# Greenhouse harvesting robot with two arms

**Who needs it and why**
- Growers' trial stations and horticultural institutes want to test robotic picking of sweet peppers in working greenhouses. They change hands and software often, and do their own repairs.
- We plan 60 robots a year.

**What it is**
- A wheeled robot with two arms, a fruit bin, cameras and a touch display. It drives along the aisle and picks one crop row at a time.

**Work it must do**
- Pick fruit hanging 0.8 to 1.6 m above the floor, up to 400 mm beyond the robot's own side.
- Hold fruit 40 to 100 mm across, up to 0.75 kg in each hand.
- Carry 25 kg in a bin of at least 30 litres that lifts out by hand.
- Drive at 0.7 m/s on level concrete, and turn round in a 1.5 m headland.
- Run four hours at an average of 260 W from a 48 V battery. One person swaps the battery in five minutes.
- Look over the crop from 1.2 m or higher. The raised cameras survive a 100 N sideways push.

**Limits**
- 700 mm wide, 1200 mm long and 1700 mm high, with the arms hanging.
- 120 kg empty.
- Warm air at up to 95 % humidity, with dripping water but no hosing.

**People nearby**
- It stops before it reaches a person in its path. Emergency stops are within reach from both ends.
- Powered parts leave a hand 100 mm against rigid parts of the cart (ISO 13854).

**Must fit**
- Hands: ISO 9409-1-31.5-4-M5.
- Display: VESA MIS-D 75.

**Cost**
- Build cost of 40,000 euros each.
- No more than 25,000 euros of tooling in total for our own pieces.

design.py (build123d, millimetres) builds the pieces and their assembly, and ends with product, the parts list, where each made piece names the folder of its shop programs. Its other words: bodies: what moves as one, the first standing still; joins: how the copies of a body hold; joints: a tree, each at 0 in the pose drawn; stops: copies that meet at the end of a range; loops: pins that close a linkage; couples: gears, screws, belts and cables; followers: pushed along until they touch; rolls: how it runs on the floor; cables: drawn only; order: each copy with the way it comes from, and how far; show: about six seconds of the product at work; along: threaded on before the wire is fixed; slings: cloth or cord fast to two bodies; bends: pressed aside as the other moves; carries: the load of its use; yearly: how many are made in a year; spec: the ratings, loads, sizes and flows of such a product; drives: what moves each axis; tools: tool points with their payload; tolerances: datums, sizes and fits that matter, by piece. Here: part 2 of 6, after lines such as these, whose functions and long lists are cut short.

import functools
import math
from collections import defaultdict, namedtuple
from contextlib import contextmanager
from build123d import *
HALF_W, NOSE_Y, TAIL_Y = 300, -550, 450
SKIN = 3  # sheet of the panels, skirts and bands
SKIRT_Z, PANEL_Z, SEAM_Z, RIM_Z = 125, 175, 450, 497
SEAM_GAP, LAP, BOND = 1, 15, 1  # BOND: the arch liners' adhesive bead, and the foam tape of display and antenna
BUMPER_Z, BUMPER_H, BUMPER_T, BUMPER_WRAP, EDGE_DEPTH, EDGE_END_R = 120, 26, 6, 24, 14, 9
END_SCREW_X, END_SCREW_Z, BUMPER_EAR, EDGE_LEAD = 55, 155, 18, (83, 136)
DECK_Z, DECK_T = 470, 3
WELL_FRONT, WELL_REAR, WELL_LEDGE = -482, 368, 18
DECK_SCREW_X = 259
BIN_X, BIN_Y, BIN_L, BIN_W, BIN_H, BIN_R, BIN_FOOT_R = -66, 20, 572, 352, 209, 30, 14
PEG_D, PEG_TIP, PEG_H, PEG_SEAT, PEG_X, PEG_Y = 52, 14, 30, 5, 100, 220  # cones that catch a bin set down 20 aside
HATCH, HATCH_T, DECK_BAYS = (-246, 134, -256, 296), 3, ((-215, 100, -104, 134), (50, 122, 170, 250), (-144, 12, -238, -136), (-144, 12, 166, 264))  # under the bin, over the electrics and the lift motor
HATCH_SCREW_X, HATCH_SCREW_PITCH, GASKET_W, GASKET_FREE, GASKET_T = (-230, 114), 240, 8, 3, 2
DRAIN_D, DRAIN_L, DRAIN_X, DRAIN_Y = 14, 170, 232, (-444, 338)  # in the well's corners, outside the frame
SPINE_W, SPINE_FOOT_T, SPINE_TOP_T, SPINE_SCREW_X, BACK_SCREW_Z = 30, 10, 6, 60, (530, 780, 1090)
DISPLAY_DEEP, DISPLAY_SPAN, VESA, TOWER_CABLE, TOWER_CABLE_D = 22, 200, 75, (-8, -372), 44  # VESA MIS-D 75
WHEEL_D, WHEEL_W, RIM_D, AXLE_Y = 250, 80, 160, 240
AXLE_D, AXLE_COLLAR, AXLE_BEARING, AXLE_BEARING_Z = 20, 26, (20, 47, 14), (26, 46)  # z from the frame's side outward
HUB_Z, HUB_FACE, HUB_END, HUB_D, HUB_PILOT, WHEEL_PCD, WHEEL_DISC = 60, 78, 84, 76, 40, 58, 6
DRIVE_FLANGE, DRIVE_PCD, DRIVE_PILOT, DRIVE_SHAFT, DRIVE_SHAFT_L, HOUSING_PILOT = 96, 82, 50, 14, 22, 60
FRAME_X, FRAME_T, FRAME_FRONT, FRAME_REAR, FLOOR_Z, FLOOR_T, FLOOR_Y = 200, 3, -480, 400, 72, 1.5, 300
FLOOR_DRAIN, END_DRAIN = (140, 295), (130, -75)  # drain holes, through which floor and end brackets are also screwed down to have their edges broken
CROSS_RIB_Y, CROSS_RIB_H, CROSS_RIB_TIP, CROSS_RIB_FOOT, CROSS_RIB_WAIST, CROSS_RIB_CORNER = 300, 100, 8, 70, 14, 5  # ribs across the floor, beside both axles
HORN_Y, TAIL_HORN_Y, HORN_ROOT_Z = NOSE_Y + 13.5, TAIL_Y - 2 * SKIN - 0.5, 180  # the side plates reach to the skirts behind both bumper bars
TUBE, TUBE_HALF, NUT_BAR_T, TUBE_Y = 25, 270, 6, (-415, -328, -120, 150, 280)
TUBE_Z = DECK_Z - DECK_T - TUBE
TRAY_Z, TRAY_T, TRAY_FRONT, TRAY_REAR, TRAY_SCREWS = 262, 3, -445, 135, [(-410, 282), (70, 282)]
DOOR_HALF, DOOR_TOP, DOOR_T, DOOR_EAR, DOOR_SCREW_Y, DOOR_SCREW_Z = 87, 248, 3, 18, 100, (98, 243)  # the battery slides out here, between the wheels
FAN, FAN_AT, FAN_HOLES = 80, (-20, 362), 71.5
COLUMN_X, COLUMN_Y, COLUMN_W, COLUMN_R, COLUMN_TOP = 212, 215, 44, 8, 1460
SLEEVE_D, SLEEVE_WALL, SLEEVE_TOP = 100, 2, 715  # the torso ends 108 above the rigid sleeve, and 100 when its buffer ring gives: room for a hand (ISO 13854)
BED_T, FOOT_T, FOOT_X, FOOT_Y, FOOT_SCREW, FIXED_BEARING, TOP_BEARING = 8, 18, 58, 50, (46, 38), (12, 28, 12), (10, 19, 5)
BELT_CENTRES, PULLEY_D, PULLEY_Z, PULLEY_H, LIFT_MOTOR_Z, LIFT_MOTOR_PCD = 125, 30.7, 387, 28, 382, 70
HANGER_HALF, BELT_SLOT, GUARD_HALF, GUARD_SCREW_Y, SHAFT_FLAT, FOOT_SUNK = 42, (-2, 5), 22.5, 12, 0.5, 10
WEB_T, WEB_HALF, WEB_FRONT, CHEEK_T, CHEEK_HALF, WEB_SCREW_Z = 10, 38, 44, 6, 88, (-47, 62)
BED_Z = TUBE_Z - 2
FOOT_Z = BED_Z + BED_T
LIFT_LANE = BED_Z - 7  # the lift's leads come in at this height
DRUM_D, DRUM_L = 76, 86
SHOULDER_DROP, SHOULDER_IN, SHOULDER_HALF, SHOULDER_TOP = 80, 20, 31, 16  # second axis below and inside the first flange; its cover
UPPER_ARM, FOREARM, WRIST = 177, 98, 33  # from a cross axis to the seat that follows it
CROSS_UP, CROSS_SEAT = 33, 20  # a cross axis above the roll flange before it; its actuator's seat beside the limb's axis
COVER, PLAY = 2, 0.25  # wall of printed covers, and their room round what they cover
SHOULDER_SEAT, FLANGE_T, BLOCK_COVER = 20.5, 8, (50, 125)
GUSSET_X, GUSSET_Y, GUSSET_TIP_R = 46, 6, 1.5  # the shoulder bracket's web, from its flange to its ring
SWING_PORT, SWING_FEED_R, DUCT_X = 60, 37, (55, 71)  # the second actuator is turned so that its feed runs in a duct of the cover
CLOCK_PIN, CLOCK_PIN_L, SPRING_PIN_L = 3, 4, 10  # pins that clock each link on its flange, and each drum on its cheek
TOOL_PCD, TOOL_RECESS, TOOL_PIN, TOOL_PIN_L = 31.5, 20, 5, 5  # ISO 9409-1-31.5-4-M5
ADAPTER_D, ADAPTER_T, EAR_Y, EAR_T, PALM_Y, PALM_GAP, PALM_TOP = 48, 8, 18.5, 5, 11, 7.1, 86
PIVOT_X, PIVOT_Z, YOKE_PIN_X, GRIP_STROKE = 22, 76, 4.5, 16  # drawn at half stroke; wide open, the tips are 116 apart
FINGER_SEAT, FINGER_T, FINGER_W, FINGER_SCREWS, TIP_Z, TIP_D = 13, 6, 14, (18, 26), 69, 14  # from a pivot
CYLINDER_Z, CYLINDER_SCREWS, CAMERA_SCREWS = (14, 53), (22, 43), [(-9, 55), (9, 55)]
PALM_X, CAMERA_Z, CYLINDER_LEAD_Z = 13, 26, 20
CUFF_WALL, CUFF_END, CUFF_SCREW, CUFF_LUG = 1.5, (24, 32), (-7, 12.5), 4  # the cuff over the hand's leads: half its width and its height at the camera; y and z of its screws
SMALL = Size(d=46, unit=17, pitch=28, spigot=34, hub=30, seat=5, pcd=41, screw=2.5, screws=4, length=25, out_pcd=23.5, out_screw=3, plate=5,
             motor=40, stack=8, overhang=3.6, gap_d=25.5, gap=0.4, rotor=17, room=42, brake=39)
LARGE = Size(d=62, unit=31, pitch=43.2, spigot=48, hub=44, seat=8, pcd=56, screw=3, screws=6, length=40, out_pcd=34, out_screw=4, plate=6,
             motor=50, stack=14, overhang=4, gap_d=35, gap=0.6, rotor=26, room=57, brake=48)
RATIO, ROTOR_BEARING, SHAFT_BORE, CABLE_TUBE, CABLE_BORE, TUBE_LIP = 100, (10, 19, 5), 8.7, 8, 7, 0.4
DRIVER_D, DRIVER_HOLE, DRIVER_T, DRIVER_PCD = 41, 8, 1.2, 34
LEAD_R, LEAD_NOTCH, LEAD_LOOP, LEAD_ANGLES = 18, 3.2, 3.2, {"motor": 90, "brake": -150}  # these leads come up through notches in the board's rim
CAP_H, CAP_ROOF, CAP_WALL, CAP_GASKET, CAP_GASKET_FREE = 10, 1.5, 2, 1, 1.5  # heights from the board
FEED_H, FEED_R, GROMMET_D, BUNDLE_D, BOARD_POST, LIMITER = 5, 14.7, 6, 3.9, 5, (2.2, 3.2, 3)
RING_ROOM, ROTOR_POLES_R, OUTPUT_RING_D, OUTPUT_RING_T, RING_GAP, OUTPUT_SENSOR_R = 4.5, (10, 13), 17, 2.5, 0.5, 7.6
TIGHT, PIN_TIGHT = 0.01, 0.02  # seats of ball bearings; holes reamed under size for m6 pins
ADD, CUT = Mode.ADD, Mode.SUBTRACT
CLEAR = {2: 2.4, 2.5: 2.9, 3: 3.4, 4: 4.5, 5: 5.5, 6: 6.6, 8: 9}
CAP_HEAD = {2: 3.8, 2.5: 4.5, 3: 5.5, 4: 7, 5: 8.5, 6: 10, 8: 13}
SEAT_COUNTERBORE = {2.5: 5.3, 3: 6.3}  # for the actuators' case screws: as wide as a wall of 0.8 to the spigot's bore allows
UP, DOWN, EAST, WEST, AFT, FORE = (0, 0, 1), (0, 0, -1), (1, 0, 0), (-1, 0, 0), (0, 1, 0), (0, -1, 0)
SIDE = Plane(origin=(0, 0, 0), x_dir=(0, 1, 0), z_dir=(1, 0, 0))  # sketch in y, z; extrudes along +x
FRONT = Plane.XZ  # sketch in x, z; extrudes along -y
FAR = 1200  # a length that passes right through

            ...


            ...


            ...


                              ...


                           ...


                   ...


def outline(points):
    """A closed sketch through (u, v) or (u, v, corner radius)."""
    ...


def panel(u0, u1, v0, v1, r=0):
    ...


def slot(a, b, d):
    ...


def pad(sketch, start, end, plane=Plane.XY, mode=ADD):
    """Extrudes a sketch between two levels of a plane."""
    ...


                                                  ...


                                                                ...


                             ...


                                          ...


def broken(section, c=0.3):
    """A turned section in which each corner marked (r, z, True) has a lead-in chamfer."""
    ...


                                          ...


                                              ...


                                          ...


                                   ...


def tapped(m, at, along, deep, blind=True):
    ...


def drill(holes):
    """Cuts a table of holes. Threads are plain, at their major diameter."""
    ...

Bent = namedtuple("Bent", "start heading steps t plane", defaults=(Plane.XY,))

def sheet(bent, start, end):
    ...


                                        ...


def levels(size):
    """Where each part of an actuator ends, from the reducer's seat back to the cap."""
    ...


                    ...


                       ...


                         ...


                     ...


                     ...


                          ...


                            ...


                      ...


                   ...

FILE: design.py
def bearing_plate_section(size):
    z, r, seat = levels(size), plate_d(size) / 2, ROTOR_BEARING[1] / 2 + 0.01
    top, floor, pilot = z.rear_bearing + ROTOR_BEARING[2], z.rear_bearing - 0.5, size.brake / 2 + 0.05  # its rim centres the brake
    return broken([(7.5, floor), (seat, floor), (seat, top, 1), (12, top), (12, z.seat), (r, z.seat, 1), (r, z.plate - 1, 1), (pilot, z.plate - 1, 1), (pilot, z.plate), (7.5, z.plate)])


def bearing_plate_holes(size):
    z = levels(size).plate
    return [*[tapped(2, (x, y, z), UP, 3, False) for x, y in joint_brake_screws()], through(3, (*lead_way(), z), UP, 3)]


def make_bearing_plate(size):
    with BuildPart() as part:
        spin(bearing_plate_section(size))
        drill(bearing_plate_holes(size))
    return part.part


def make_cable_tube(size):
    """Turns with the output: carries the cable past the rotor, and the output's magnet ring. A shim centres it in the shaft while its bond cures."""
    with BuildPart() as part:
        ring(CABLE_BORE, CABLE_TUBE, levels(size).rings + TUBE_LIP, 0)
    return part.part


def cap_port(size, in_drum):
    """The seat of the feed's grommet: in the cap's wall, or where a drum surrounds that, in its roof."""
    return Plane((-FEED_R, 0, levels(size).end), z_dir=DOWN) if in_drum else Plane((CAP_WALL - CAP_ROOF - size.d / 2, 0, feed_level(size)), z_dir=WEST)


def make_actuator_cap(size, in_drum=False):
    """Shuts the board in, on a gasket. In a shoulder drum its dome is narrow, and reaches into the cheek's hole."""
    z, r, dome = levels(size), size.d / 2, (SMALL if in_drum else size).d / 2
    rim, post, port = z.board_back - CAP_GASKET, z.board_back - BOARD_POST, cap_port(size, in_drum)
    with BuildPart() as part:
        spin([(0, z.end), (dome, z.end, 1), (dome, rim), (dome - CAP_WALL, rim), (dome - CAP_WALL, z.end + CAP_ROOF), (0, z.end + CAP_ROOF)])
        if dome < r:
            ring(2 * (dome - CAP_WALL), size.d, rim - 3, rim)
        rod(6.6, z.end + 1, post, driver_screws())
        rod(4.2, z.end, post - LIMITER[2], driver_screws(), mode=CUT)
        rod(LIMITER[1] - 0.1, z.end, post, driver_screws(), mode=CUT)  # metal sleeves take the screws' force past the nylon, and set the gasket's squeeze
        rod(GROMMET_D, -CAP_WALL, 0, plane=port, mode=CUT)
        if not in_drum:  # flats for the grommet's collar and barb
            pad(panel(-CAP_H, CAP_H, -CAP_H, CAP_H), 0, 1, port, CUT)
            rod(GROMMET_D + 0.8, -CAP_ROOF - 1, -CAP_ROOF, plane=port, mode=CUT)
    return part.part


def make_cap_gasket(size):
    with BuildPart() as part:  # closed-cell EPDM, sticky on the housing's side; the cap squeezes it by a third
        ring(size.d - 2 * CAP_WALL, size.d, 0, CAP_GASKET_FREE)
    return part.part


def make_cap_grommet():
    r, bore = GROMMET_D / 2, BUNDLE_D / 2
    with BuildPart() as part:  # z = 0 under its collar
        spin([(bore, 1, 0.4), (r + 1, 1, 0.4), (r + 1, 0), (r, 0), (r, -CAP_ROOF), (r + 0.35, -CAP_ROOF), (r - 0.1, -CAP_ROOF - 1), (bore + 0.6, -CAP_ROOF - 1), (bore, -CAP_ROOF + 0.5)])
    return part.part


def make_board_post():
    with BuildPart() as part:  # z = 0 on the board, which it clamps to the brake; the cap is screwed to its top
        with BuildSketch():
            RegularPolygon(2, 6, major_radius=False)
        extrude(amount=BOARD_POST)
        rod(2, -4, 0)
        rod(2, BOARD_POST - 4, BOARD_POST, mode=CUT)
    return part.part


def board_notches():
    """The board is drawn cap side up, so its angles run the other way."""
    return [slot(polar(LEAD_R, -a), polar(DRIVER_D / 2 + 1, -a), LEAD_NOTCH) for a in LEAD_ANGLES.values()]


def make_driver_board():
    with BuildPart() as part:
        ring(DRIVER_HOLE, DRIVER_D, 0, DRIVER_T)
        rod(2.2, 0, DRIVER_T, driver_screws(), mode=CUT)
        for notch in board_notches():
            pad(notch, 0, DRIVER_T, mode=CUT)
    return part.part


def make_bearing_outer(size):
    """Outer ring of the reducer's crossed roller bearing, with its rollers and lip seal."""
    r, bore = size.d / 2, size.hub / 2 + 0.3
    with BuildPart() as part:
        spin([(bore, 2), (size.spigot / 2 - 0.3, 2), (size.spigot / 2, 1.7), (size.spigot / 2, 0), (r, 0), (r, -8), (bore, -8), (bore, -6), (bore - 2, -4), (bore, -2)])
        rod(CLEAR[size.screw], -8, 0, case_screws(size), mode=CUT)
    return part.part


def output_threads(size): return [tapped(size.out_screw, (x, y, hub_face(size)), DOWN, 7) for x, y in output_screws(size)]


def make_bearing_inner(size):
    r, top = size.hub / 2, hub_face(size)
    with BuildPart() as part:
        spin([(CABLE_TUBE / 2 + 0.02, -7.5), (r, -7.5), (r, -5.85), (r - 1.85, -4), (r, -2.15), (r, top - 0.3), (r - 0.3, top), (7.5, top), (CABLE_BORE / 2, 1), (CABLE_BORE / 2, 0), (CABLE_TUBE / 2 + 0.02, 0)])
        rod(size.out_screw, top - 7, top, output_screws(size), mode=CUT)
        rod(CLOCK_PIN, top - CLOCK_PIN_L - 1, top, [clock_pin(size)], mode=CUT)  # H7: the link's diamond pin slides in
    return part.part


def make_circular_spline(size):
    z, r, teeth = levels(size).case, size.d / 2, size.pitch / 2 + 0.05
    with BuildPart() as part:  # the fine teeth are drawn as a smooth face
        spin([(teeth + 1, -8), (r, -8), (r, z), (size.spigot / 2, z), (size.spigot / 2, z - 1.5), (teeth, z - 1.5), (teeth, z + 4.5), (teeth + 1, z + 4.5)])
        rod(CLEAR[size.screw], z, -8, case_screws(size), mode=CUT)
    return part.part


def make_flexspline(size):
    z, r = levels(size).case, size.pitch / 2 - 0.1
    with BuildPart() as part:
        spin([(4.5, -7.5), (9, -7.5), (9, -8.3), (r, -8.3), (r, z), (r - 0.5, z), (r - 0.5, -8.8), (9, -8.8), (9, -9.8), (4.5, -9.8)])
    return part.part


def make_wave_generator(size):
    z, r, foot = levels(size).case, size.pitch / 2 - 0.75, levels(size).front_bearing + ROTOR_BEARING[2]
    with BuildPart() as part:  # its hub stops on the front bearing's inner ring
        spin([(5.02, z + 6), (7.5, z + 6), (7.5, z + 4.3), (r - 3, z + 4.3), (r - 3, z + 3), (r - 1, z + 3), (r - 1, z + 4.3), (r, z + 4.3), (r, z), (6.2, z), (6.2, foot), (5.02, foot)])
    return part.part


def make_stator(size):
    z, bore, r = levels(size), size.gap_d / 2, size.motor / 2
    with BuildPart() as part:
        spin([(bore, z.stack_top), (bore + 1.3, z.stack_top), (bore + 1.3, z.stack_top + size.overhang), (r - 1.6, z.stack_top + size.overhang), (r - 1.6, z.stack_top), (r, z.stack_top),
              (r, z.stack_end), (r - 1.6, z.stack_end), (r - 1.6, z.stack_end - size.overhang), (bore + 1.3, z.stack_end - size.overhang), (bore + 1.3, z.stack_end), (bore, z.stack_end)])
    return part.part


def make_rotor(size):
    with BuildPart() as part:
        ring(size.rotor, size.gap_d - 2 * size.gap, levels(size).stack_end, levels(size).stack_top)
    return part.part


def brake_threads(size): return [tapped(2, (x, y, levels(size).board), UP, 4) for x, y in driver_screws()]


def make_brake(size):
    """Coil, springs and armature, with three posts for the driver board."""
    z = levels(size)
    with BuildPart() as part:
        ring(15, size.brake, z.brake, z.plate)
        ring(14, 30, z.plate - 2.6, z.plate - 0.8, CUT)
        rod(4, z.board, z.brake, driver_screws())
        drill(brake_threads(size))
        rod(CLEAR[2], z.brake, z.plate, joint_brake_screws(), mode=CUT)
        rod(3.6, z.brake, z.plate, [lead_way()], mode=CUT)
    return part.part


def make_brake_disc():
    """z = 0 on the bearing plate. Its square hub stops on the rear bearing's inner ring; the disc floats on the hub, and is drawn in one with it"""
    foot = levels(SMALL).rear_bearing - levels(SMALL).plate
    with BuildPart() as part:
        spin([(5.02, foot), (6.2, foot), (6.2, -0.5), (7, -0.5), (7, -1), (14.5, -1), (14.5, -2.4), (7, -2.4), (7, -4.5), (5.02, -4.5)])
    return part.part


def make_rotor_ring():
    """z = 0 on the poles that face the board, whose field dies out short of the output's sensors. Its hub stops on the brake's, and is not magnetic."""
    (inner, outer), web, back, hub = ROTOR_POLES_R, OUTPUT_RING_T + RING_GAP, RING_ROOM - RING_GAP, RING_ROOM + 2.5
    with BuildPart() as part:
        spin([(5.02, hub), (7, hub), (7, back), (outer, back), (outer, 0), (inner, 0), (inner, web), (5.02, web)])
    return part.part


def make_output_ring():
    """Its two sensors stand opposite each other, in 48 to 94 mT; the mean of their angles cancels the tube's run-out. From that angle its field is taken off the rotor sensor's reading."""
    r, seat = OUTPUT_RING_D / 2, CABLE_TUBE / 2 + 0.02
    with BuildPart() as part:  # its lip stops on the tube's end, and keeps the cores off the sawn edge
        spin([(CABLE_BORE / 2, 0, 0.3), (r, 0), (r, OUTPUT_RING_T), (seat, OUTPUT_RING_T), (seat, TUBE_LIP), (CABLE_BORE / 2, TUBE_LIP)])
    return part.part


def make_wave_washer():
    with BuildPart() as part:  # presses the rear bearing's outer ring forward; drawn without its waves
        ring(15.5, ROTOR_BEARING[1] - 0.4, -0.2, 0.5)
    return part.part


# ======== Shoulder drum and neck mount: a turned cup round an actuator ========
def drum_d(size): return DRUM_D if size is LARGE else 58
def drum_length(size): return DRUM_L if size is LARGE else math.ceil(-levels(size).end) + 1
def drum_thread(size): return 4 if size is LARGE else 3
def drum_pcd(size): return (drum_d(size) + size.d + 1) / 2
def drum_screws(size): return circle_of(drum_pcd(size), 4, 45)
def drum_pins(): return circle_of(drum_pcd(LARGE), 2)


def seat_holes(size, plane):
    """Screws of an actuator's case, sunk into the ring that it seats on; the plane is the actuator's."""
    return [{**sunk(size.screw, plane.from_local_coords((x, y, size.seat)), -plane.z_dir, size.seat), "counterbore": (SEAT_COUNTERBORE[size.screw], size.seat - 2.4 - 0.4 * (size is LARGE))} for x, y in case_screws(size)]


def drum_section(size):
    r, room, end = drum_d(size) / 2, size.d / 2 + 0.5, -drum_length(size)
    return broken([(size.spigot / 2 + 0.02, size.seat), (r - 1, size.seat), (r, size.seat - 1), (r, end, 1), (room, end, 1), (room, 0), (size.spigot / 2 + 0.02, 0, 1)])


def drum_holes(size):
    pins = [{**through(CLOCK_PIN, (x, y, -drum_length(size)), UP, SPRING_PIN_L - CHEEK_T + 2), "blind": True} for x, y in drum_pins() if size is LARGE]
    return [tapped(drum_thread(size), (x, y, -drum_length(size)), UP, 2 * drum_thread(size) + 1) for x, y in drum_screws(size)] + pins


def make_drum(size):
    with BuildPart() as part:
        spin(drum_section(size))
        drill(seat_holes(size, Plane.XY) + drum_holes(size))
    return part.part


# ======== Arm brackets. Each has its origin on the output flange that carries it, and z along that axis ========
def hull(*shapes):
    """The tight outline round circles (u, v, r) and corners (u, v, 0), given counter-clockwise."""
    ends = []
    for (x0, y0, r0), (x1, y1, r1) in zip(shapes, shapes[1:] + shapes[:1]):
        a = math.degrees(math.atan2(y1 - y0, x1 - x0) - math.acos((r0 - r1) / math.hypot(x1 - x0, y1 - y0)))
        ends.append((a, (x0 + r0 * cos(a), y0 + r0 * sin(a)), (x1 + r1 * cos(a), y1 + r1 * sin(a))))
    edges = []
    for (x, y, r), (a, _, p), (b, q, q1) in zip(shapes, ends[-1:] + ends, ends):
        m = a + (b - a) % 360 / 2
        edges += [Edge.make_three_point_arc(p, (x + r * cos(m), y + r * sin(m)), q)] if r else []
        edges.append(Edge.make_line(q, q1))
    return Face(Wire(edges))


def flange_holes(size):
    return [*[through(CLEAR[size.out_screw], (x, y, -1), UP, size.plate + 1) for x, y in output_screws(size)], through(15, (0, 0, -1), UP, size.plate + 1),
            reamed(CLOCK_PIN - PIN_TIGHT, (*clock_pin(size), -1), UP, size.plate + 1)]


def cut_pilots(size, next_size=None, seat=None):
    """The recess for the flange that carries a bracket, and the bore for the spigot of the next actuator."""
    rod(size.hub + 0.04, -1, 0, mode=CUT)
    if seat:
        rod(next_size.spigot + 0.04, -1, next_size.seat, plane=seat, mode=CUT)


def shoulder_seat(hand): return Plane((SHOULDER_DROP, hand * SHOULDER_SEAT, -SHOULDER_IN), x_dir=(cos(SWING_PORT), 0, -sin(SWING_PORT)), z_dir=(0, hand, 0))
def shoulder_cover_screws(hand): return [(33, hand * 17), (-21, 0)]


def shoulder_bracket_holes(hand):
    return flange_holes(LARGE) + seat_holes(LARGE, shoulder_seat(hand))


def shoulder_cover_threads(hand): return [tapped(3, (x, y, LARGE.plate), DOWN, LARGE.plate + 2, False) for x, y in shoulder_cover_screws(hand)]


def shoulder_plan(hand):
    edge = SHOULDER_SEAT + LARGE.seat
    plan_view = hull((0, 0, edge - 0.1), (GUSSET_X, GUSSET_Y, 0), (GUSSET_X, edge, 0), (6, edge, 0))
    return plan_view if hand > 0 else plan_view.mirror(Plane.XZ)


def make_shoulder_bracket(hand):
    """From the first axis to the second; hand is 1 on the rear arm and -1 on the front one, its mirror image."""
    edge = SHOULDER_SEAT + LARGE.seat
    with BuildPart() as part:
        pad(shoulder_plan(hand), -1, LARGE.plate)
        with BuildSketch(mode=Mode.PRIVATE) as side:
            add(hull((SHOULDER_DROP, -SHOULDER_IN, LARGE.d / 2 + 1.5), (38, LARGE.plate, 0), (38, -1, 0)))
            add(panel(20, 38, -1, LARGE.plate))
            fillet([side.vertices().sort_by_distance((38, v, 0))[0] for v in (-1, LARGE.plate)], 7.5)
        pad(side.sketch, *sorted((-hand * SHOULDER_SEAT, -hand * edge)), FRONT)
        with BuildSketch(mode=Mode.PRIVATE) as web:
            add(side.sketch & panel(20, GUSSET_X, -FAR, FAR))
            fillet(web.vertices().sort_by(Axis.Y)[0], GUSSET_TIP_R)
        pad(web.sketch, *sorted((-hand * GUSSET_Y, -hand * SHOULDER_SEAT)), FRONT)
        cut_pilots(LARGE, LARGE, shoulder_seat(hand))
        drill(shoulder_bracket_holes(hand) + shoulder_cover_threads(hand))
    return part.part


def limb_axis(size): return (SHOULDER_SEAT if size is LARGE else CROSS_SEAT) + hub_face(size)
def limb_seat(size, length): return Plane((length, 0, -limb_axis(size)), x_dir=DOWN, z_dir=EAST)
def limb_half(size): return size.hub / 2 + 3
def limb_cover_screws(length): return [(26, 9), (26, -9)] if length == WRIST else [(62, 8), (96, -8)] if length == UPPER_ARM else [(48, 8), (80, -8)]
def limb_end(length): return length + (FLANGE_T if length == WRIST else SMALL.seat)
RING_R = SMALL.d / 2 + 2


def limb_ring(size):
    """A limb's end, in y and z: round below the limb's axis, and filling the cover above it."""
    return hull((0, -limb_axis(size), RING_R), (RING_R - 7, size.plate - 7, 7), (7 - RING_R, size.plate - 7, 7))


def limb_holes(size, length):
    seat = limb_seat(size, length)
    covers = [(through(CLEAR[3], (x, y, 1), UP, size.plate - 1) if size is LARGE else tapped(3, (x, y, -1), UP, size.plate + 1, False)) for x, y in limb_cover_screws(length)]
    if length != WRIST:
        return flange_holes(size) + covers + seat_holes(SMALL, seat) + [through(15, (limb_bush(length), 0, 1), UP, size.plate - 1)] * (size is LARGE)
    face = lambda x, y: seat.from_local_coords((x, y, FLANGE_T))
    return flange_holes(size) + covers + [*[tapped(5, face(x, y), WEST, FLANGE_T, False) for x, y in circle_of(TOOL_PCD, 4, 45)], reamed(TOOL_PIN, face(0, TOOL_PCD / 2), WEST, TOOL_PIN_L + 0.7, True)]


def limb_bush(length): return length + feed_level(SMALL)  # the cores go down to the roll actuator here
def limb_cable_slot(length): return slot((limb_bush(length) - 9, 0), (limb_bush(length) + 2, 0), 7)
def limb_trough(length): return slot((BLOCK_COVER[0] + 2, 0), (length - 15, 0), 24)


def make_limb_bracket(size, length):
    """From a cross axis along the limb to a roll actuator, or at the wrist to the tool flange."""
    seat, end = limb_seat(size, length), limb_end(length)
    with BuildSketch() as plan_view:
        add(hull((0, 0, limb_half(size)), (length, -17, 0), (length, 17, 0)))
        add(panel(length, end, -RING_R, RING_R))
        fillet([plan_view.vertices().sort_by_distance((length, v, 0))[0] for v in (-17, 17)], 7.5)
    with BuildPart() as part:
        pad(plan_view.sketch, -1, size.plate)
        if size is LARGE:  # ribs beside a trough stiffen the upper arm
            pad(plan_view.sketch & panel(BLOCK_COVER[0] - 2, end, -FAR, FAR), -7, -1)
            pad(limb_trough(length), -7, 1, mode=CUT)
        block(length, end, -RING_R, RING_R, -limb_axis(size) - RING_R, 0)
        pad(panel(-RING_R - 1, RING_R + 1, -FAR, FAR) - limb_ring(size), length - 9, end, SIDE, CUT)
        if length == WRIST:
            cut_pilots(size)
            rod(TOOL_RECESS, FLANGE_T - 4, FLANGE_T, plane=seat, mode=CUT)
        else:
            cut_pilots(size, SMALL, seat)
        if length == FOREARM:
            pad(limb_cable_slot(length), -1, size.plate, mode=CUT)
        drill(limb_holes(size, length))
    return part.part


CROSS_PLANE = Plane((0, CROSS_SEAT, CROSS_UP), x_dir=UP, z_dir=AFT)
CROSS_HALF = 20


def cross_side(grow, foot=-1):
    """Elbow and wrist from the side, in x and z."""
    return hull((0, CROSS_UP, RING_R + grow), (-CROSS_HALF - grow - 0.13 * (foot + 1), foot, 0), (CROSS_HALF + grow + 0.13 * (foot + 1), foot, 0))


def cross_cover_screws(out=0):
    """Where the cover's screws meet the bracket's leaning flanks, and the way in."""
    lean = math.degrees(math.asin(RING_R / math.hypot(CROSS_HALF, CROSS_UP + 1)) - math.atan2(CROSS_HALF, CROSS_UP + 1))
    return [((s * (CROSS_HALF + 3.4 * tan(lean) + out * cos(lean)), 13, 2.4 - out * sin(lean)), (-s * cos(lean), 0, sin(lean))) for s in (-1, 1)]


def cross_holes(): return flange_holes(SMALL) + seat_holes(SMALL, CROSS_PLANE)
def cross_cover_threads(): return [tapped(2.5, at, along, 5) for at, along in cross_cover_screws()]
def cross_cable_slot(): return slot((0, 0), (0, -CROSS_HALF - 5), 7)
def cross_plan(grow=0): return hull((0, 0, CROSS_HALF + 1 + grow), (CROSS_HALF + 1 + grow, 40, 0), (-CROSS_HALF - 1 - grow, 40, 0))


def make_cross_bracket():
    """From a roll flange to the elbow's or the wrist's actuator."""
    with BuildPart() as part:
        pad(cross_plan(), -1, SMALL.plate)
        block(-RING_R, RING_R, CROSS_SEAT, CROSS_SEAT + SMALL.seat, -1, CROSS_UP + RING_R)
        pad(cross_side(0), -CROSS_SEAT - SMALL.seat, FAR, FRONT, Mode.INTERSECT)
        pad(cross_cable_slot(), -1, SMALL.plate, mode=CUT)
        cut_pilots(SMALL, SMALL, CROSS_PLANE)
        drill(cross_holes() + cross_cover_threads())
    return part.part


# ======== Arm covers: printed nylon, painted ========
def cover_bosses(spots, foot, top):
    """Bosses that stand on a bracket; each screw's head sinks to 4 above it."""
    rod(9, foot, top - 1, spots)
    rod(6.4, foot + 4, top + 1, spots, mode=CUT)
    rod(CLEAR[3], foot, top, spots, mode=CUT)


def shoulder_form(inset):
    half, r = SHOULDER_HALF - inset, SHOULDER_TOP + SHOULDER_IN - inset
    with BuildPart() as part:
        pad(slot((0, 0), (SHOULDER_DROP, 0), 2 * half), -SHOULDER_IN, SHOULDER_TOP - inset)
        split(bisect_by=Plane.YZ.offset(SHOULDER_DROP), keep=Keep.BOTTOM)
        rod(2 * r, -half, half, [(SHOULDER_DROP, -SHOULDER_IN)], FRONT)
        split(bisect_by=Plane.XY.offset(-SHOULDER_IN))
        fillet([e for e in part.edges() if e.center().Z > 1 - SHOULDER_IN and (abs(e.center().Y) > half - 0.1 and e.bounding_box().size.X > 1 or e.center().X < 0 and e.center().Z > SHOULDER_TOP - inset - 0.1)], 6 - inset)
    return part.part


def shoulder_duct(inset):
    """It lies on the second actuator, over the feed and its grommet."""
    end = SHOULDER_SEAT + levels(LARGE).end - COVER + inset
    with BuildPart() as part:
        block(DUCT_X[0] + inset, DUCT_X[1] - inset, end, 0, -5, SHOULDER_TOP - inset, 5 - inset)
        fillet(top_edges(part), 3 - inset)
    return part.part


def make_shoulder_cover(hand):
    with BuildPart() as part:
        add([shoulder_form(0), shoulder_duct(0)])
        add(shoulder_form(COVER), mode=CUT)
        add(shoulder_duct(COVER), mode=CUT)
        pad(outline([(-FAR, -1), (40, -1), (54, -SHOULDER_IN - 1), (-FAR, -SHOULDER_IN - 1)]), -FAR, FAR, FRONT, CUT)  # clear of the drum
        rod(LARGE.d + 1.5, 0, FAR, [(SHOULDER_DROP, -SHOULDER_IN)], FRONT, CUT)
        block(37, FAR, SHOULDER_SEAT + LARGE.seat - 1, FAR, -FAR, FAR, mode=CUT)  # the upper arm swings here
        cover_bosses(shoulder_cover_screws(1), LARGE.plate, SHOULDER_TOP)
        if hand < 0:
            mirror(about=Plane.XZ, mode=Mode.REPLACE)
    return part.part


def limb_cover_half(size): return 30 if size is LARGE else RING_R + PLAY + COVER
def limb_cover_top(size): return size.plate + 6.8
def limb_cover_seam(size): return 5 - limb_axis(size)


def limb_form(size, length, inset):
    half = limb_cover_half(size) - inset
    with BuildPart() as part:
        pad(slot((0, 0), (length + 50, 0), 2 * half), -60, limb_cover_top(size) - inset)
        fillet(top_edges(part), 12 - inset)
    return part.part


def make_limb_cover(size, length):
    start, seam = (BLOCK_COVER[0] - 1 if size is LARGE else 38 if length == FOREARM else 32), limb_cover_seam(size)
    with BuildPart() as part:
        add(limb_form(size, length, 0))
        add(limb_form(size, length, COVER), mode=CUT)
        knee = [(start + 1, -1), (start + 1, seam)] if size is LARGE else [(start, -1), (start + 20, seam)]
        pad(outline([(-FAR, -1), *knee, (FAR, seam), (FAR, -FAR), (-FAR, -FAR)]), -FAR, FAR, FRONT, CUT)
        split(bisect_by=Plane.YZ.offset(limb_end(length) - 4 * (size is LARGE)), keep=Keep.BOTTOM)  # the upper arm's ends short of the folded forearm
        cover_bosses(limb_cover_screws(length), size.plate, limb_cover_top(size))
    return part.part


def make_upper_arm_block():
    """Closes the upper arm's inner side between the shoulder and the roll actuator."""
    (start, end), seam, half, axis = BLOCK_COVER, limb_cover_seam(LARGE) - PLAY, limb_cover_half(LARGE), -limb_axis(LARGE)
    forms = []
    for inset in (0, COVER):
        with BuildPart() as form:
            pad(panel(inset - half, half - inset, axis - half + inset, 20, 18 - inset), start + inset, end - inset, SIDE)
            fillet(top_edges(form, Axis.X) + top_edges(form, Axis.X, 0), 4 - inset)
        forms.append(form.part)
    with BuildPart() as part:
        add(forms[0])
        add(forms[1], mode=CUT)
        split(bisect_by=Plane.XY.offset(seam), keep=Keep.BOTTOM)
        pad(slot((0, axis), (0, 0), SMALL.d + 1), end - 5, end, SIDE, CUT)
        rod(7.6, axis - half + 1, 1, limb_cover_screws(UPPER_ARM))
        rod(2.3, -13, 1, limb_cover_screws(UPPER_ARM), mode=CUT)
    return part.part


def make_cross_cover():
    back = CROSS_SEAT + levels(SMALL).end - 0.6
    forms = []
    for inset, front in ((0, 0), (COVER, 1)):
        with BuildPart() as form:
            pad(cross_side(COVER + PLAY - inset, inset - 1), -CROSS_SEAT - SMALL.seat - front, COVER - inset - back, FRONT)
            fillet([e for e in top_edges(form, Axis.Y, 0) if e.center().Z > 5], 7 - inset)
        forms.append(form.part)
    with BuildPart() as part:
        add(forms[0])
        add(forms[1], mode=CUT)
        with BuildPart(mode=Mode.PRIVATE) as foot:
            pad(cross_plan(PLAY), -2, 2)
            pad(cross_side(PLAY, -2), -FAR, FAR, FRONT, Mode.INTERSECT)
        add(foot.part, mode=CUT)
        drill([through(CLEAR[2.5], at, along, COVER + 2) for at, along in cross_cover_screws(COVER + 1)])
    return part.part


# ======== Gripper ========
YOKE_Z = PIVOT_Z  # its pins, at half stroke
FINGER_SWING = round(math.degrees(math.atan2(GRIP_STROKE / 2, PIVOT_X - YOKE_PIN_X)), 1)  # to each side
ROD_FOOT = CYLINDER_Z[1] - GRIP_STROKE - 8


def tool_adapter_section():
    r = TOOL_RECESS / 2 - 0.015
    return broken([(0, -3), (r, -3, 1), (r, 0), (ADAPTER_D / 2, 0, 1), (ADAPTER_D / 2, ADAPTER_T, 1), (0, ADAPTER_T)])


def tool_adapter_holes():
    return [*[sunk(5, (x, y, ADAPTER_T), DOWN, ADAPTER_T) for x, y in circle_of(TOOL_PCD, 4, 45)], reamed(TOOL_PIN - PIN_TIGHT, (TOOL_PCD / 2, 0, 0), UP, TOOL_PIN_L + 0.7, True),
            *[tapped(4, (0, y, ADAPTER_T), DOWN, ADAPTER_T, False) for y in (-EAR_Y, EAR_Y)]]


def make_tool_adapter():
    with BuildPart() as part:
        spin(tool_adapter_section())
        drill(tool_adapter_holes())
    return part.part


def make_diamond_pin(d, length):
    """It clocks a piece on a flange, and leaves the centring to the spigot. The round shank stands on z = 0, the diamond hangs from it."""
    with BuildPart() as part:
        spin(broken([(0, -length), (d / 2 - 0.015, -length, 1), (d / 2 - 0.015, 0), (d / 2, 0), (d / 2, length, 1), (0, length)]))
        pad(panel(-d, d, -d, d) - outline([(0.4 * d, 0), (0, 0.72 * d), (-0.4 * d, 0), (0, -0.72 * d)]), -length, 0, mode=CUT)
    return part.part


def palm_front():
    side = [(PALM_X, ADAPTER_T), (PALM_X, PIVOT_Z - 44, 20), (29, PIVOT_Z - 18, 14), (29, PALM_TOP, 8)]
    return outline([*side, *[(-x, *rest) for x, *rest in side[::-1]]])


def palm_holes():
    wall = PALM_Y - PALM_GAP
    return [*[reamed(4 - PIN_TIGHT, (x, PALM_Y, PIVOT_Z), FORE, 2 * PALM_Y) for x in (-PIVOT_X, PIVOT_X)], *[tapped(2.5, (x, PALM_Y, z), FORE, wall, False) for x, z in CAMERA_SCREWS],
            *[through(CLEAR[2.5], (0, -PALM_Y, z), AFT, wall) for z in CYLINDER_SCREWS]]


def palm_room(): return SIDE * panel(-PALM_GAP, PALM_GAP, CYLINDER_Z[0], PALM_TOP + 12, 5.5)
def palm_ear_holes(): return [through(CLEAR[4], (0, y, ADAPTER_T), UP, EAR_T) for y in (-EAR_Y, EAR_Y)]
def cuff_threads(): return [tapped(2.5, (s * PALM_X, *CUFF_SCREW), (-s, 0, 0), 7) for s in (-1, 1)]


def make_palm():
    with BuildPart() as part:
        pad(palm_front(), -PALM_Y, PALM_Y, FRONT)
        block(-PALM_X, PALM_X, -EAR_Y - 5, EAR_Y + 5, ADAPTER_T, ADAPTER_T + EAR_T)
        extrude(palm_room(), amount=FAR, both=True, mode=CUT)
        drill(palm_holes() + palm_ear_holes() + cuff_threads())
    return part.part


def cylinder_threads(): return [tapped(2.5, (0, -PALM_GAP, z), AFT, 4.8) for z in CYLINDER_SCREWS]


def make_grip_cylinder():
    with BuildPart() as part:
        pad(panel(-PALM_GAP, PALM_GAP - 0.2, CYLINDER_Z[0] + 0.2, CYLINDER_Z[1], 5.6), -11, 11, SIDE)
        block(-11, 11, -PALM_GAP, PALM_GAP - 0.2, 30, CYLINDER_Z[1])
        rod(5.1, ROD_FOOT, CYLINDER_Z[1], mode=CUT)
        rod(2.5, PALM_GAP - 4.8, PALM_GAP, [(0, z) for z in CYLINDER_SCREWS], FRONT, CUT)
    return part.part


def make_grip_rod():
    with BuildPart() as part:
        rod(5, ROD_FOOT + GRIP_STROKE / 2, YOKE_Z - 14)
        rod(3, YOKE_Z - 14, YOKE_Z - 9)
    return part.part


def yoke_holes(): return [reamed(3 - PIN_TIGHT, (x, 6.5, YOKE_Z), FORE, 13) for x in (-YOKE_PIN_X, YOKE_PIN_X)] + [tapped(3, (0, 0, YOKE_Z - 14), UP, 6.5, False)]


def make_yoke():
    with BuildPart() as part:
        block(-8.5, 8.5, -6.5, 6.5, YOKE_Z - 14, YOKE_Z + 4.5)
        block(-9, 9, -3.2, 3.2, YOKE_Z - 7.5, FAR, mode=CUT)
        drill(yoke_holes())
    return part.part


def knuckle_body(): return hull((0, 0, 7), (FINGER_SEAT - 2, 11, 2), (FINGER_SEAT - 2, 29, 2), (7, 29, 2))
def knuckle_slot(): return slot((-16.5, 0), (-24, 0), 3.06)
def knuckle_holes(): return [reamed(4.03, (0, 0, 7), DOWN, 14)]
def knuckle_threads(): return [tapped(2.5, (FINGER_SEAT, v, 0), WEST, 5) for v in FINGER_SCREWS]


def knuckle_whole():
    with BuildSketch() as whole:
        add(knuckle_body())
        add(panel(-21.2, 0, -4, 4, 1))
        fillet([v for v in whole.vertices() if -8 < v.X < -3 and abs(v.Y) < 7], 3.2)
    return whole.sketch


def make_knuckle():
    """Drawn flat about its pivot: the finger's seat at +x, the fork for the yoke's pin at -x."""
    with BuildPart() as part:
        pad(knuckle_body(), -7, 7)
        pad(knuckle_whole(), -3, 3)
        pad(knuckle_slot(), -3, 3, mode=CUT)
        drill(knuckle_holes() + knuckle_threads())
    return part.part


def finger_holes(): return [through(CLEAR[2.5], (0, v, FINGER_T), DOWN, FINGER_T) for v in FINGER_SCREWS]


def make_finger():
    with BuildPart() as part:
        half = FINGER_W / 2
        pad(outline([(-half, 12, 3), (half, 12, 3), (half, 40), (5, TIP_Z + 1, 2), (-5, TIP_Z + 1, 2), (-half, 40)]), 0, FINGER_T)
        drill(finger_holes())
    return part.part


def make_fingertip():
    with BuildPart() as part:
        rod(TIP_D, -8, 8, [(TIP_Z, FINGER_T / 2)], SIDE)
        fillet(part.edges().filter_by(GeomType.CIRCLE), 2)
        pad(outline([(-5.65, TIP_Z - 8), (5.65, TIP_Z - 8), (5.05, TIP_Z + 1.05), (-5.05, TIP_Z + 1.05)]), -0.05, FINGER_T + 0.05, mode=CUT)
    return part.part


def make_wrist_camera():
    with BuildPart() as part:
        pad(panel(-19, 19, PALM_Y, PALM_Y + 19, 5), CAMERA_Z, 50)
        block(-13, 13, PALM_Y, PALM_Y + 2, 50, 59)
        rod(7, 49, 50, [(-10, PALM_Y + 11), (0, PALM_Y + 11), (10, PALM_Y + 11)], mode=CUT)
        rod(CLEAR[2.5], -FAR, 0, CAMERA_SCREWS, FRONT, CUT)
    return part.part


def cuff_form(inset):
    """It carries the wrist cover's section on to the camera's back, and is open toward -y."""
    wrist = limb_cover_half(SMALL), limb_axis(SMALL) + limb_cover_top(SMALL)
    section = lambda z, x, y: Plane.XY.offset(z) * outline([(inset - x, -PALM_Y), (x - inset, -PALM_Y), (x - inset, y - inset, 12 - inset), (inset - x, y - inset, 12 - inset)])
    with BuildPart() as part:
        loft([section(2 * PLAY, *wrist), section(ADAPTER_T + PLAY, *wrist), section(CAMERA_Z - PLAY - inset, *CUFF_END)], ruled=True)
    return part.part


def make_gripper_cuff():
    lugs = panel(-PALM_Y, CUFF_SCREW[0] + 4, ADAPTER_T + PLAY, CUFF_SCREW[1] + 4)
    with BuildPart() as part:
        add(cuff_form(0))
        add(cuff_form(CUFF_WALL), mode=CUT)
        pad(lugs, -FAR, FAR, SIDE)
        add(cuff_form(0), mode=Mode.INTERSECT)
        block(-PALM_X, PALM_X, -FAR, 0, 0, FAR, mode=CUT)
        pad(panel(-PALM_X - PLAY, PALM_X + PLAY, -FAR, PALM_Y + PLAY) + slot((0, 0), (0, PALM_Y + 11), 6), CYLINDER_LEAD_Z, FAR, mode=CUT)  # round the palm and the camera's plug
        rod(CLEAR[2.5], -FAR, FAR, [CUFF_SCREW], SIDE, CUT)
        for s in (-1, 1):
            rod(CAP_HEAD[2.5] + 0.7, *sorted((s * (PALM_X + CUFF_LUG), s * FAR)), [CUFF_SCREW], SIDE, CUT)
    return part.part


# ======== Frame: a weldment of plate and tube ========
INNER_X = FRAME_X - FRAME_T
WHEEL_Z = WHEEL_D / 2


def drive_screws(): return circle_of(DRIVE_PCD, 4, 45)

def fan_screws(): return [(FAN_AT[0] + s * FAN_HOLES / 2, FAN_AT[1] + s * FAN_HOLES / 2) for s in (-1, 1)]
def door_screws(): return [(s * DOOR_SCREW_Y, z) for s in (-1, 1) for z in DOOR_SCREW_Z]


def side_plate_holes(s=1):
    door = [clinched(5, (y, z, 0), UP, FRAME_T) for y, z in door_screws() if s < 0]
    return [clinched(4, (y, z, FRAME_T * (s < 0)), (0, 0, s), FRAME_T) for y, z in fan_screws()] + door


def make_side_plate(s=1):
    """Drawn flat: x along the robot, y up. Its horns back the bumper bars. The one at +x has a notch for the lift, the other the battery's doorway."""
    a, b = COLUMN_Y - BED_HALF - 0.5, COLUMN_Y + BED_HALF + 0.5
    windows = [(-325, -90, 312, 416), (40, 140, 312, 416), (-425, -385, 312, 416), (310, 365, 296, 350), (-460, -396, 226, 264), (-460, -404, 144, 180)]
    windows += [(-72, 72, 100, 184), (-90, 45, 230, 290)] if s > 0 else [(a, b + 20, 358, 416)]
    with BuildPart() as part:
        pad(outline([(HORN_Y, SKIRT_Z), (FRAME_FRONT, SKIRT_Z - 5), (-400, SKIRT_Z - 5), (-FLOOR_Y - 20, FLOOR_Z), (FLOOR_Y + 20, FLOOR_Z), (FRAME_REAR, SKIRT_Z - 5),
                     (TAIL_HORN_Y, SKIRT_Z), (TAIL_HORN_Y, BUMPER_Z + BUMPER_H), (FRAME_REAR, HORN_ROOT_Z, 10), (FRAME_REAR, 300, 30), (320, TUBE_Z), (-440, TUBE_Z), (FRAME_FRONT, 300, 30),
                     (FRAME_FRONT, HORN_ROOT_Z, 10), (HORN_Y, BUMPER_Z + BUMPER_H)]), 0, FRAME_T)
        pad(panel(a, b, PULLEY_Z - 10, FAR, 10) if s > 0 else panel(-DOOR_HALF, DOOR_HALF, 0, DOOR_TOP, 4), 0, FRAME_T, mode=CUT)
        for window in windows:
            pad(panel(*window, 15), 0, FRAME_T, mode=CUT)
        for y in (-AXLE_Y, AXLE_Y):
            rod(HOUSING_PILOT + 0.4, 0, FRAME_T, [(y, WHEEL_Z)], mode=CUT)
            rod(CLEAR[6] + 0.4, 0, FRAME_T, [(y + u, WHEEL_Z + v) for u, v in drive_screws()], mode=CUT)
        for k in range(-3, 4):  # grille of the fan
            half = math.sqrt((FAN / 2 - 5.5) ** 2 - (10.5 * k) ** 2)
            pad(slot(*[(FAN_AT[0] + s * half, FAN_AT[1] + 10.5 * k) for s in (-1, 1)], 7), 0, FRAME_T, mode=CUT)
        rod(CLEAR[5] + 1.5, 0, FRAME_T, TRAY_SCREWS, mode=CUT)
        drill(side_plate_holes(s))
    return part.part


FLOOR = Bent((-FLOOR_Y - 20 - 75 * cos(31), FLOOR_Z + 75 * sin(31) + 3), -31, [75 - 5 * tan(15.5), (5, 31), 2 * (FLOOR_Y + 20 - 5 * tan(15.5)), (5, 31), 75 - 5 * tan(15.5)], FLOOR_T, SIDE)
FLOOR_TOP = FLOOR_Z + 3 + FLOOR_T
def floor_drains(): return corners(*FLOOR_DRAIN)


def make_floor():
    with BuildPart() as part:
        sheet(FLOOR, -INNER_X, INNER_X)
        for y in (-AXLE_Y, AXLE_Y):  # room for the drives' flanges; water runs out here
            for s in (-1, 1):
                block(s * INNER_X - 16, s * INNER_X + 16, y - 30, y + 30, 0, 100, 4, CUT)
        rod(CLEAR[6], 0, FLOOR_TOP, floor_drains(), mode=CUT)
    return part.part


def make_cross_rib():
    """Drawn flat: x across the robot, y up from the floor. Keeps the sides square to the floor in a skid turn; the floor's seams and water pass its cut corners."""
    half = [(INNER_X - CROSS_RIB_CORNER, 0), (INNER_X, CROSS_RIB_CORNER), (INNER_X, CROSS_RIB_H), (INNER_X - CROSS_RIB_TIP, CROSS_RIB_H, 3), (INNER_X - CROSS_RIB_FOOT, CROSS_RIB_WAIST, 25)]
    with BuildPart() as part:
        pad(outline([*half, *[(-x, *rest) for x, *rest in half[::-1]]]), -FLOOR_T / 2, FLOOR_T / 2)
    return part.part


def cross_tube_holes():
    return [h for s in (-1, 1) for h in (clinched(4, (s * DECK_SCREW_X, 0, TUBE / 2), DOWN, 2), through(CLEAR[5] + 0.5, (s * SPINE_SCREW_X, 0, TUBE / 2), DOWN, TUBE))]


def make_cross_tube():
    with BuildPart() as part:
        pad(panel(-TUBE / 2, TUBE / 2, -TUBE / 2, TUBE / 2, 3) - panel(2 - TUBE / 2, TUBE / 2 - 2, 2 - TUBE / 2, TUBE / 2 - 2, 1), -TUBE_HALF, TUBE_HALF, SIDE)
        drill(cross_tube_holes())
    return part.part


def nut_bar_holes(): return [tapped(5, (s * SPINE_SCREW_X, 0, NUT_BAR_T), DOWN, NUT_BAR_T, False) for s in (-1, 1)]


def make_nut_bar():
    """Under a cross tube: takes the spine's screws, and leads their pull into the tube's side walls."""
    with BuildPart() as part:
        block(-SPINE_SCREW_X - 15, SPINE_SCREW_X + 15, -TUBE / 2, TUBE / 2, 0, NUT_BAR_T, 3)
        drill(nut_bar_holes())
    return part.part


END_BRACKET = Bent((-110, SKIRT_Z - 2), 0, [104, (6, 90), 38], 3, SIDE)  # y = 0 on the skirt
def end_bracket_drains(): return [(s * END_DRAIN[0], END_DRAIN[1]) for s in (-1, 1)]
def end_bracket_holes(): return [clinched(5, (x, 0, END_SCREW_Z), FORE, 3) for x in (-END_SCREW_X, END_SCREW_X)]


def make_end_bracket():
    with BuildPart() as part:
        sheet(END_BRACKET, -INNER_X, INNER_X)
        pad(outline([(-INNER_X, -110), (INNER_X, -110), (INNER_X, -50), (78, -18), (78, 1), (-78, 1), (-78, -18), (-INNER_X, -50)]), 0, FAR, mode=Mode.INTERSECT)
        block(-70, 70, -88, -38, 0, FAR, 15, CUT)
        rod(CLEAR[6], 0, FAR, end_bracket_drains(), mode=CUT)
        drill(end_bracket_holes())
    return part.part


PANEL_REACH = HALF_W - SKIN - FRAME_X
def round_bracket(reach, r): return Bent((0, 18), -90, [18 - r, (r, 90), reach - 2 * r, (r, 90), 24 - r], 3, FRONT)


PANEL_BRACKET, DOOR_BRACKET = round_bracket(PANEL_REACH, 6), round_bracket(PANEL_REACH - DOOR_T, 7)
def panel_bracket_holes(on_door=False): return [clinched(4, (PANEL_REACH - DOOR_T * on_door, 0, 14), WEST, 3)]


def make_panel_bracket(on_door=False):
    with BuildPart() as part:
        sheet(DOOR_BRACKET if on_door else PANEL_BRACKET, -12, 12)
        drill(panel_bracket_holes(on_door))
    return part.part


DOOR_X, DOOR_Z = -FRAME_X - DOOR_T, (FLOOR_TOP - FLOOR_T - 0.3 - DOOR_T, DOOR_SCREW_Z[1] + DOOR_EAR / 2)
BATTERY_DOOR = Bent((DOOR_X, DOOR_Z[1]), -90, [DOOR_Z[1] - DOOR_Z[0] - 7, (7, 90), 18], DOOR_T, FRONT)


def make_battery_door():
    """Its pad holds the battery in, and its flange lies under the floor's edge."""
    with BuildSketch() as side:
        add(panel(0.5 - DOOR_HALF, DOOR_HALF - 0.5, 0, DOOR_Z[1]))
        add([slot((-DOOR_SCREW_Y, z), (DOOR_SCREW_Y, z), DOOR_EAR) for z in DOOR_SCREW_Z])
    with BuildPart() as part:
        sheet(BATTERY_DOOR, -AXLE_Y, AXLE_Y)
        pad(side.sketch, -FAR, 0, SIDE, Mode.INTERSECT)
        rod(CLEAR[5] + 0.5, -FAR, 0, door_screws(), SIDE, CUT)
    return part.part


BED_HALF = (TUBE_Y[4] - TUBE_Y[3] - TUBE) / 2
def lift_bed_holes(): return [tapped(8, (x, y, BED_T), DOWN, BED_T, False) for x, y in corners(*FOOT_SCREW)]
def guard_threads(): return [tapped(4, (FOOT_X, y, BED_T / 2), WEST, 9) for y in (-GUARD_SCREW_Y, GUARD_SCREW_Y)]


def make_lift_bed():
    with BuildPart() as part:
        block(-FOOT_X, FOOT_X, -BED_HALF, BED_HALF, 0, BED_T)
        block(-36, 32, -40, 32, 0, BED_T, 8, CUT)
        drill(lift_bed_holes() + guard_threads())
    return part.part


MOTOR_HANGER = Bent((-BED_HALF, TUBE_Z + 18), -90, [TUBE_Z + 18 - LIFT_MOTOR_Z - 6, (6, 90), 2 * BED_HALF - 12, (6, 90), TUBE_Z + 18 - LIFT_MOTOR_Z - 6], 3, SIDE)
def lift_motor_screws(): return circle_of(LIFT_MOTOR_PCD, 4, 45)


def make_motor_hanger():
    with BuildPart() as part:
        sheet(MOTOR_HANGER, -HANGER_HALF, HANGER_HALF)
        for (x, y), d in [((0, 0), 50.4), *[(p, CLEAR[5]) for p in lift_motor_screws()]]:  # slots let the belt on, and set its tension
            pad(slot(*[(x + u, y) for u in BELT_SLOT], d), LIFT_MOTOR_Z, LIFT_MOTOR_Z + 3, mode=CUT)
    return part.part


def make_hanger_end():
    """Drawn flat: x along the robot, y up. Closes the hanger, and so the belt's room."""
    with BuildPart() as part:
        pad(panel(0.3 - BED_HALF, BED_HALF - 0.3, LIFT_MOTOR_Z, DECK_Z - DECK_T - 2, 6), 0, 3)
    return part.part


def make_belt_guard():
    """A trough that slides in under the bed from the flank, round belt and brake; x and y from the column's axis."""
    mouth, half = HANGER_HALF - BELT_CENTRES + 0.5, BED_HALF - 4.5
    with BuildPart() as part:
        block(mouth, FOOT_X + 3, -half, half, LIFT_MOTOR_Z, BED_Z - 1)
        block(mouth, FOOT_X, COVER - half, half - COVER, LIFT_MOTOR_Z + COVER, BED_Z, mode=CUT)
        block(FOOT_X, FOOT_X + 3, -GUARD_HALF, GUARD_HALF, BED_Z - 2, FOOT_Z + 3)
        pad(panel(-50, -18, LIFT_LANE - 4, FAR, 3), 0, FAR, FRONT, CUT)  # for the leads, too low for a finger
        rod(CLEAR[4] + 0.5, FOOT_X, FAR, [(y, BED_Z + BED_T / 2) for y in (-GUARD_SCREW_Y, GUARD_SCREW_Y)], SIDE, CUT)
    return part.part


def peg_spots(): return [(BIN_X + x, BIN_Y + y) for x, y in corners(PEG_X, PEG_Y)]
def spine_screws(): return [(s * SPINE_SCREW_X, y) for s in (-1, 1) for y in TUBE_Y[:2]]
def deck_screws(): return [(s * DECK_SCREW_X, y) for s in (-1, 1) for y in TUBE_Y]
def hatch_screws(): return [(x, BIN_Y + k * HATCH_SCREW_PITCH) for x in HATCH_SCREW_X for k in (-1, 0, 1)]
def drains(): return [(s * DRAIN_X, y) for s in (-1, 1) for y in DRAIN_Y]
def deck_holes(): return [clinched(5, (x, y, DECK_T), DOWN, DECK_T) for x, y in peg_spots() + hatch_screws()]


def make_deck():
    with BuildPart() as part:
        block(-275, 275, WELL_FRONT - 6, WELL_REAR + 8, 0, DECK_T, 45)
        rod(SLEEVE_D + 2 * BOND, 0, DECK_T, [(COLUMN_X, COLUMN_Y)], mode=CUT)
        rod(DRAIN_D + 0.2, 0, DECK_T, drains(), mode=CUT)
        rod(TOWER_CABLE_D, 0, DECK_T, [TOWER_CABLE], mode=CUT)
        rod(CLEAR[4] + 1.5, 0, DECK_T, deck_screws(), mode=CUT)
        rod(CLEAR[5] + 1.5, 0, DECK_T, spine_screws(), mode=CUT)
        for bay in DECK_BAYS:
            block(*bay, 0, DECK_T, 15, CUT)
        drill(deck_holes())
    return part.part


def make_hatch():
    """The bin stands on it. Ten screws, four of them the pegs', draw it down on its gasket as far as their spacers allow."""
    with BuildPart() as part:
        block(*HATCH, 0, HATCH_T, 25)
        rod(CLEAR[5] + 0.5, 0, HATCH_T, peg_spots() + hatch_screws(), mode=CUT)
    return part.part


def make_hatch_gasket():
    x0, x1, y0, y1 = HATCH
    outer, inner = (panel(x0 + inset, x1 - inset, y0 + inset, y1 - inset, 25 - inset) for inset in (1.5, 1.5 + GASKET_W))
    with BuildPart() as part:  # the hatch squeezes it by a third
        pad(outer - inner, 0, GASKET_FREE)
    return part.part


def make_cable_collar():
    r = TOWER_CABLE_D / 2
    with BuildPart() as part:  # z = 0 on the spine's foot; it lines the hole through foot and deck, and stands above any water
        spin([(r - 3, -SPINE_FOOT_T - DECK_T - 2), (r, -SPINE_FOOT_T - DECK_T - 2), (r, 0), (r + 3, 0), (r + 3, 3), (r, 3), (r, 15), (r - 3, 15)])
    return part.part


def peg_section(): return [(CLEAR[5] / 2, 0), (PEG_D / 2, 0), (PEG_TIP / 2, PEG_H), (5.25, PEG_H), (5.25, PEG_SEAT), (CLEAR[5] / 2, PEG_SEAT)]


def make_peg():
    with BuildPart() as part:
        spin(peg_section())
    return part.part


# ======== Wheel unit: z along the axle, outward from the frame's side ========
def axle_housing_section():
    (a, b), (_, seat, width), r = AXLE_BEARING_Z, AXLE_BEARING, HOUSING_PILOT / 2
    seat = (seat - TIGHT) / 2
    return broken([(DRIVE_PILOT / 2 + 0.02, 0.5 - FRAME_T, 1), (r, 0.5 - FRAME_T, 1), (r, 0), (DRIVE_FLANGE / 2, 0, 1), (DRIVE_FLANGE / 2, 12, 1), (r, 12), (r, b + width - 1, 1), (seat, b + width - 1, 1), (seat, b), (20.5, b), (20.5, a + width),
                   (seat, a + width), (seat, a, 1), (DRIVE_PILOT / 2 + 0.02, a)], 0.5)


def axle_housing_holes(): return [through(CLEAR[6], (x, y, 0), UP, 12) for x, y in drive_screws()]


def make_axle_housing():
    with BuildPart() as part:
        spin(axle_housing_section())
        drill(axle_housing_holes())
    return part.part


AXLE_END, AXLE_KEY_Z = HUB_END - 0.5, (HUB_Z + 3, HUB_END - 3)
def axle_section():
    r = (AXLE_D + TIGHT) / 2
    return broken([(0, DRIVE_SHAFT_L + 2), (DRIVE_SHAFT / 2 + 0.01, DRIVE_SHAFT_L + 2), (DRIVE_SHAFT / 2 + 0.01, 2, 1), (AXLE_COLLAR / 2, 2, 1), (AXLE_COLLAR / 2, AXLE_BEARING_Z[0]), (r, AXLE_BEARING_Z[0]), (r, AXLE_END, 1), (0, AXLE_END)], 0.5)


def axle_holes(): return [tapped(8, (0, 0, AXLE_END), DOWN, 16)]
def axle_relief(): return [through(6, (AXLE_COLLAR / 2, 0, DRIVE_SHAFT_L - 1.5), WEST, (AXLE_COLLAR - DRIVE_SHAFT) / 2 + 0.7)]  # the slotting tool runs out in it
def axle_keyseat(): return slot((AXLE_KEY_Z[0] + 3, 0), (AXLE_KEY_Z[1] - 3, 0), 6)
KEY_PLANE = Plane((0, 0, 0), x_dir=UP, z_dir=EAST)


def make_axle():
    with BuildPart() as part:
        spin(axle_section())
        block(0, DRIVE_SHAFT / 2 + 2.3, -2.5, 2.5, 2, DRIVE_SHAFT_L - 2, mode=CUT)  # DIN 6885 keyways
        pad(axle_keyseat(), AXLE_D / 2 - 3.5, AXLE_D, KEY_PLANE, CUT)
        drill(axle_holes() + axle_relief())
    return part.part


def hub_section():
    bore = AXLE_D / 2 + 0.02
    return broken([(bore, HUB_Z, 1), (13.5, HUB_Z), (13.5, HUB_Z + 2), (18, HUB_Z + 2), (18, HUB_FACE - 8), (HUB_D / 2, HUB_FACE - 8, 1), (HUB_D / 2, HUB_FACE, 1), (HUB_PILOT / 2 - 0.03, HUB_FACE), (HUB_PILOT / 2 - 0.03, HUB_END, 1), (bore, HUB_END)], 0.4)


def wheel_screws(): return circle_of(WHEEL_PCD, 4, 45)
def hub_holes(): return [tapped(6, (x, y, HUB_FACE), DOWN, 8, False) for x, y in wheel_screws()]
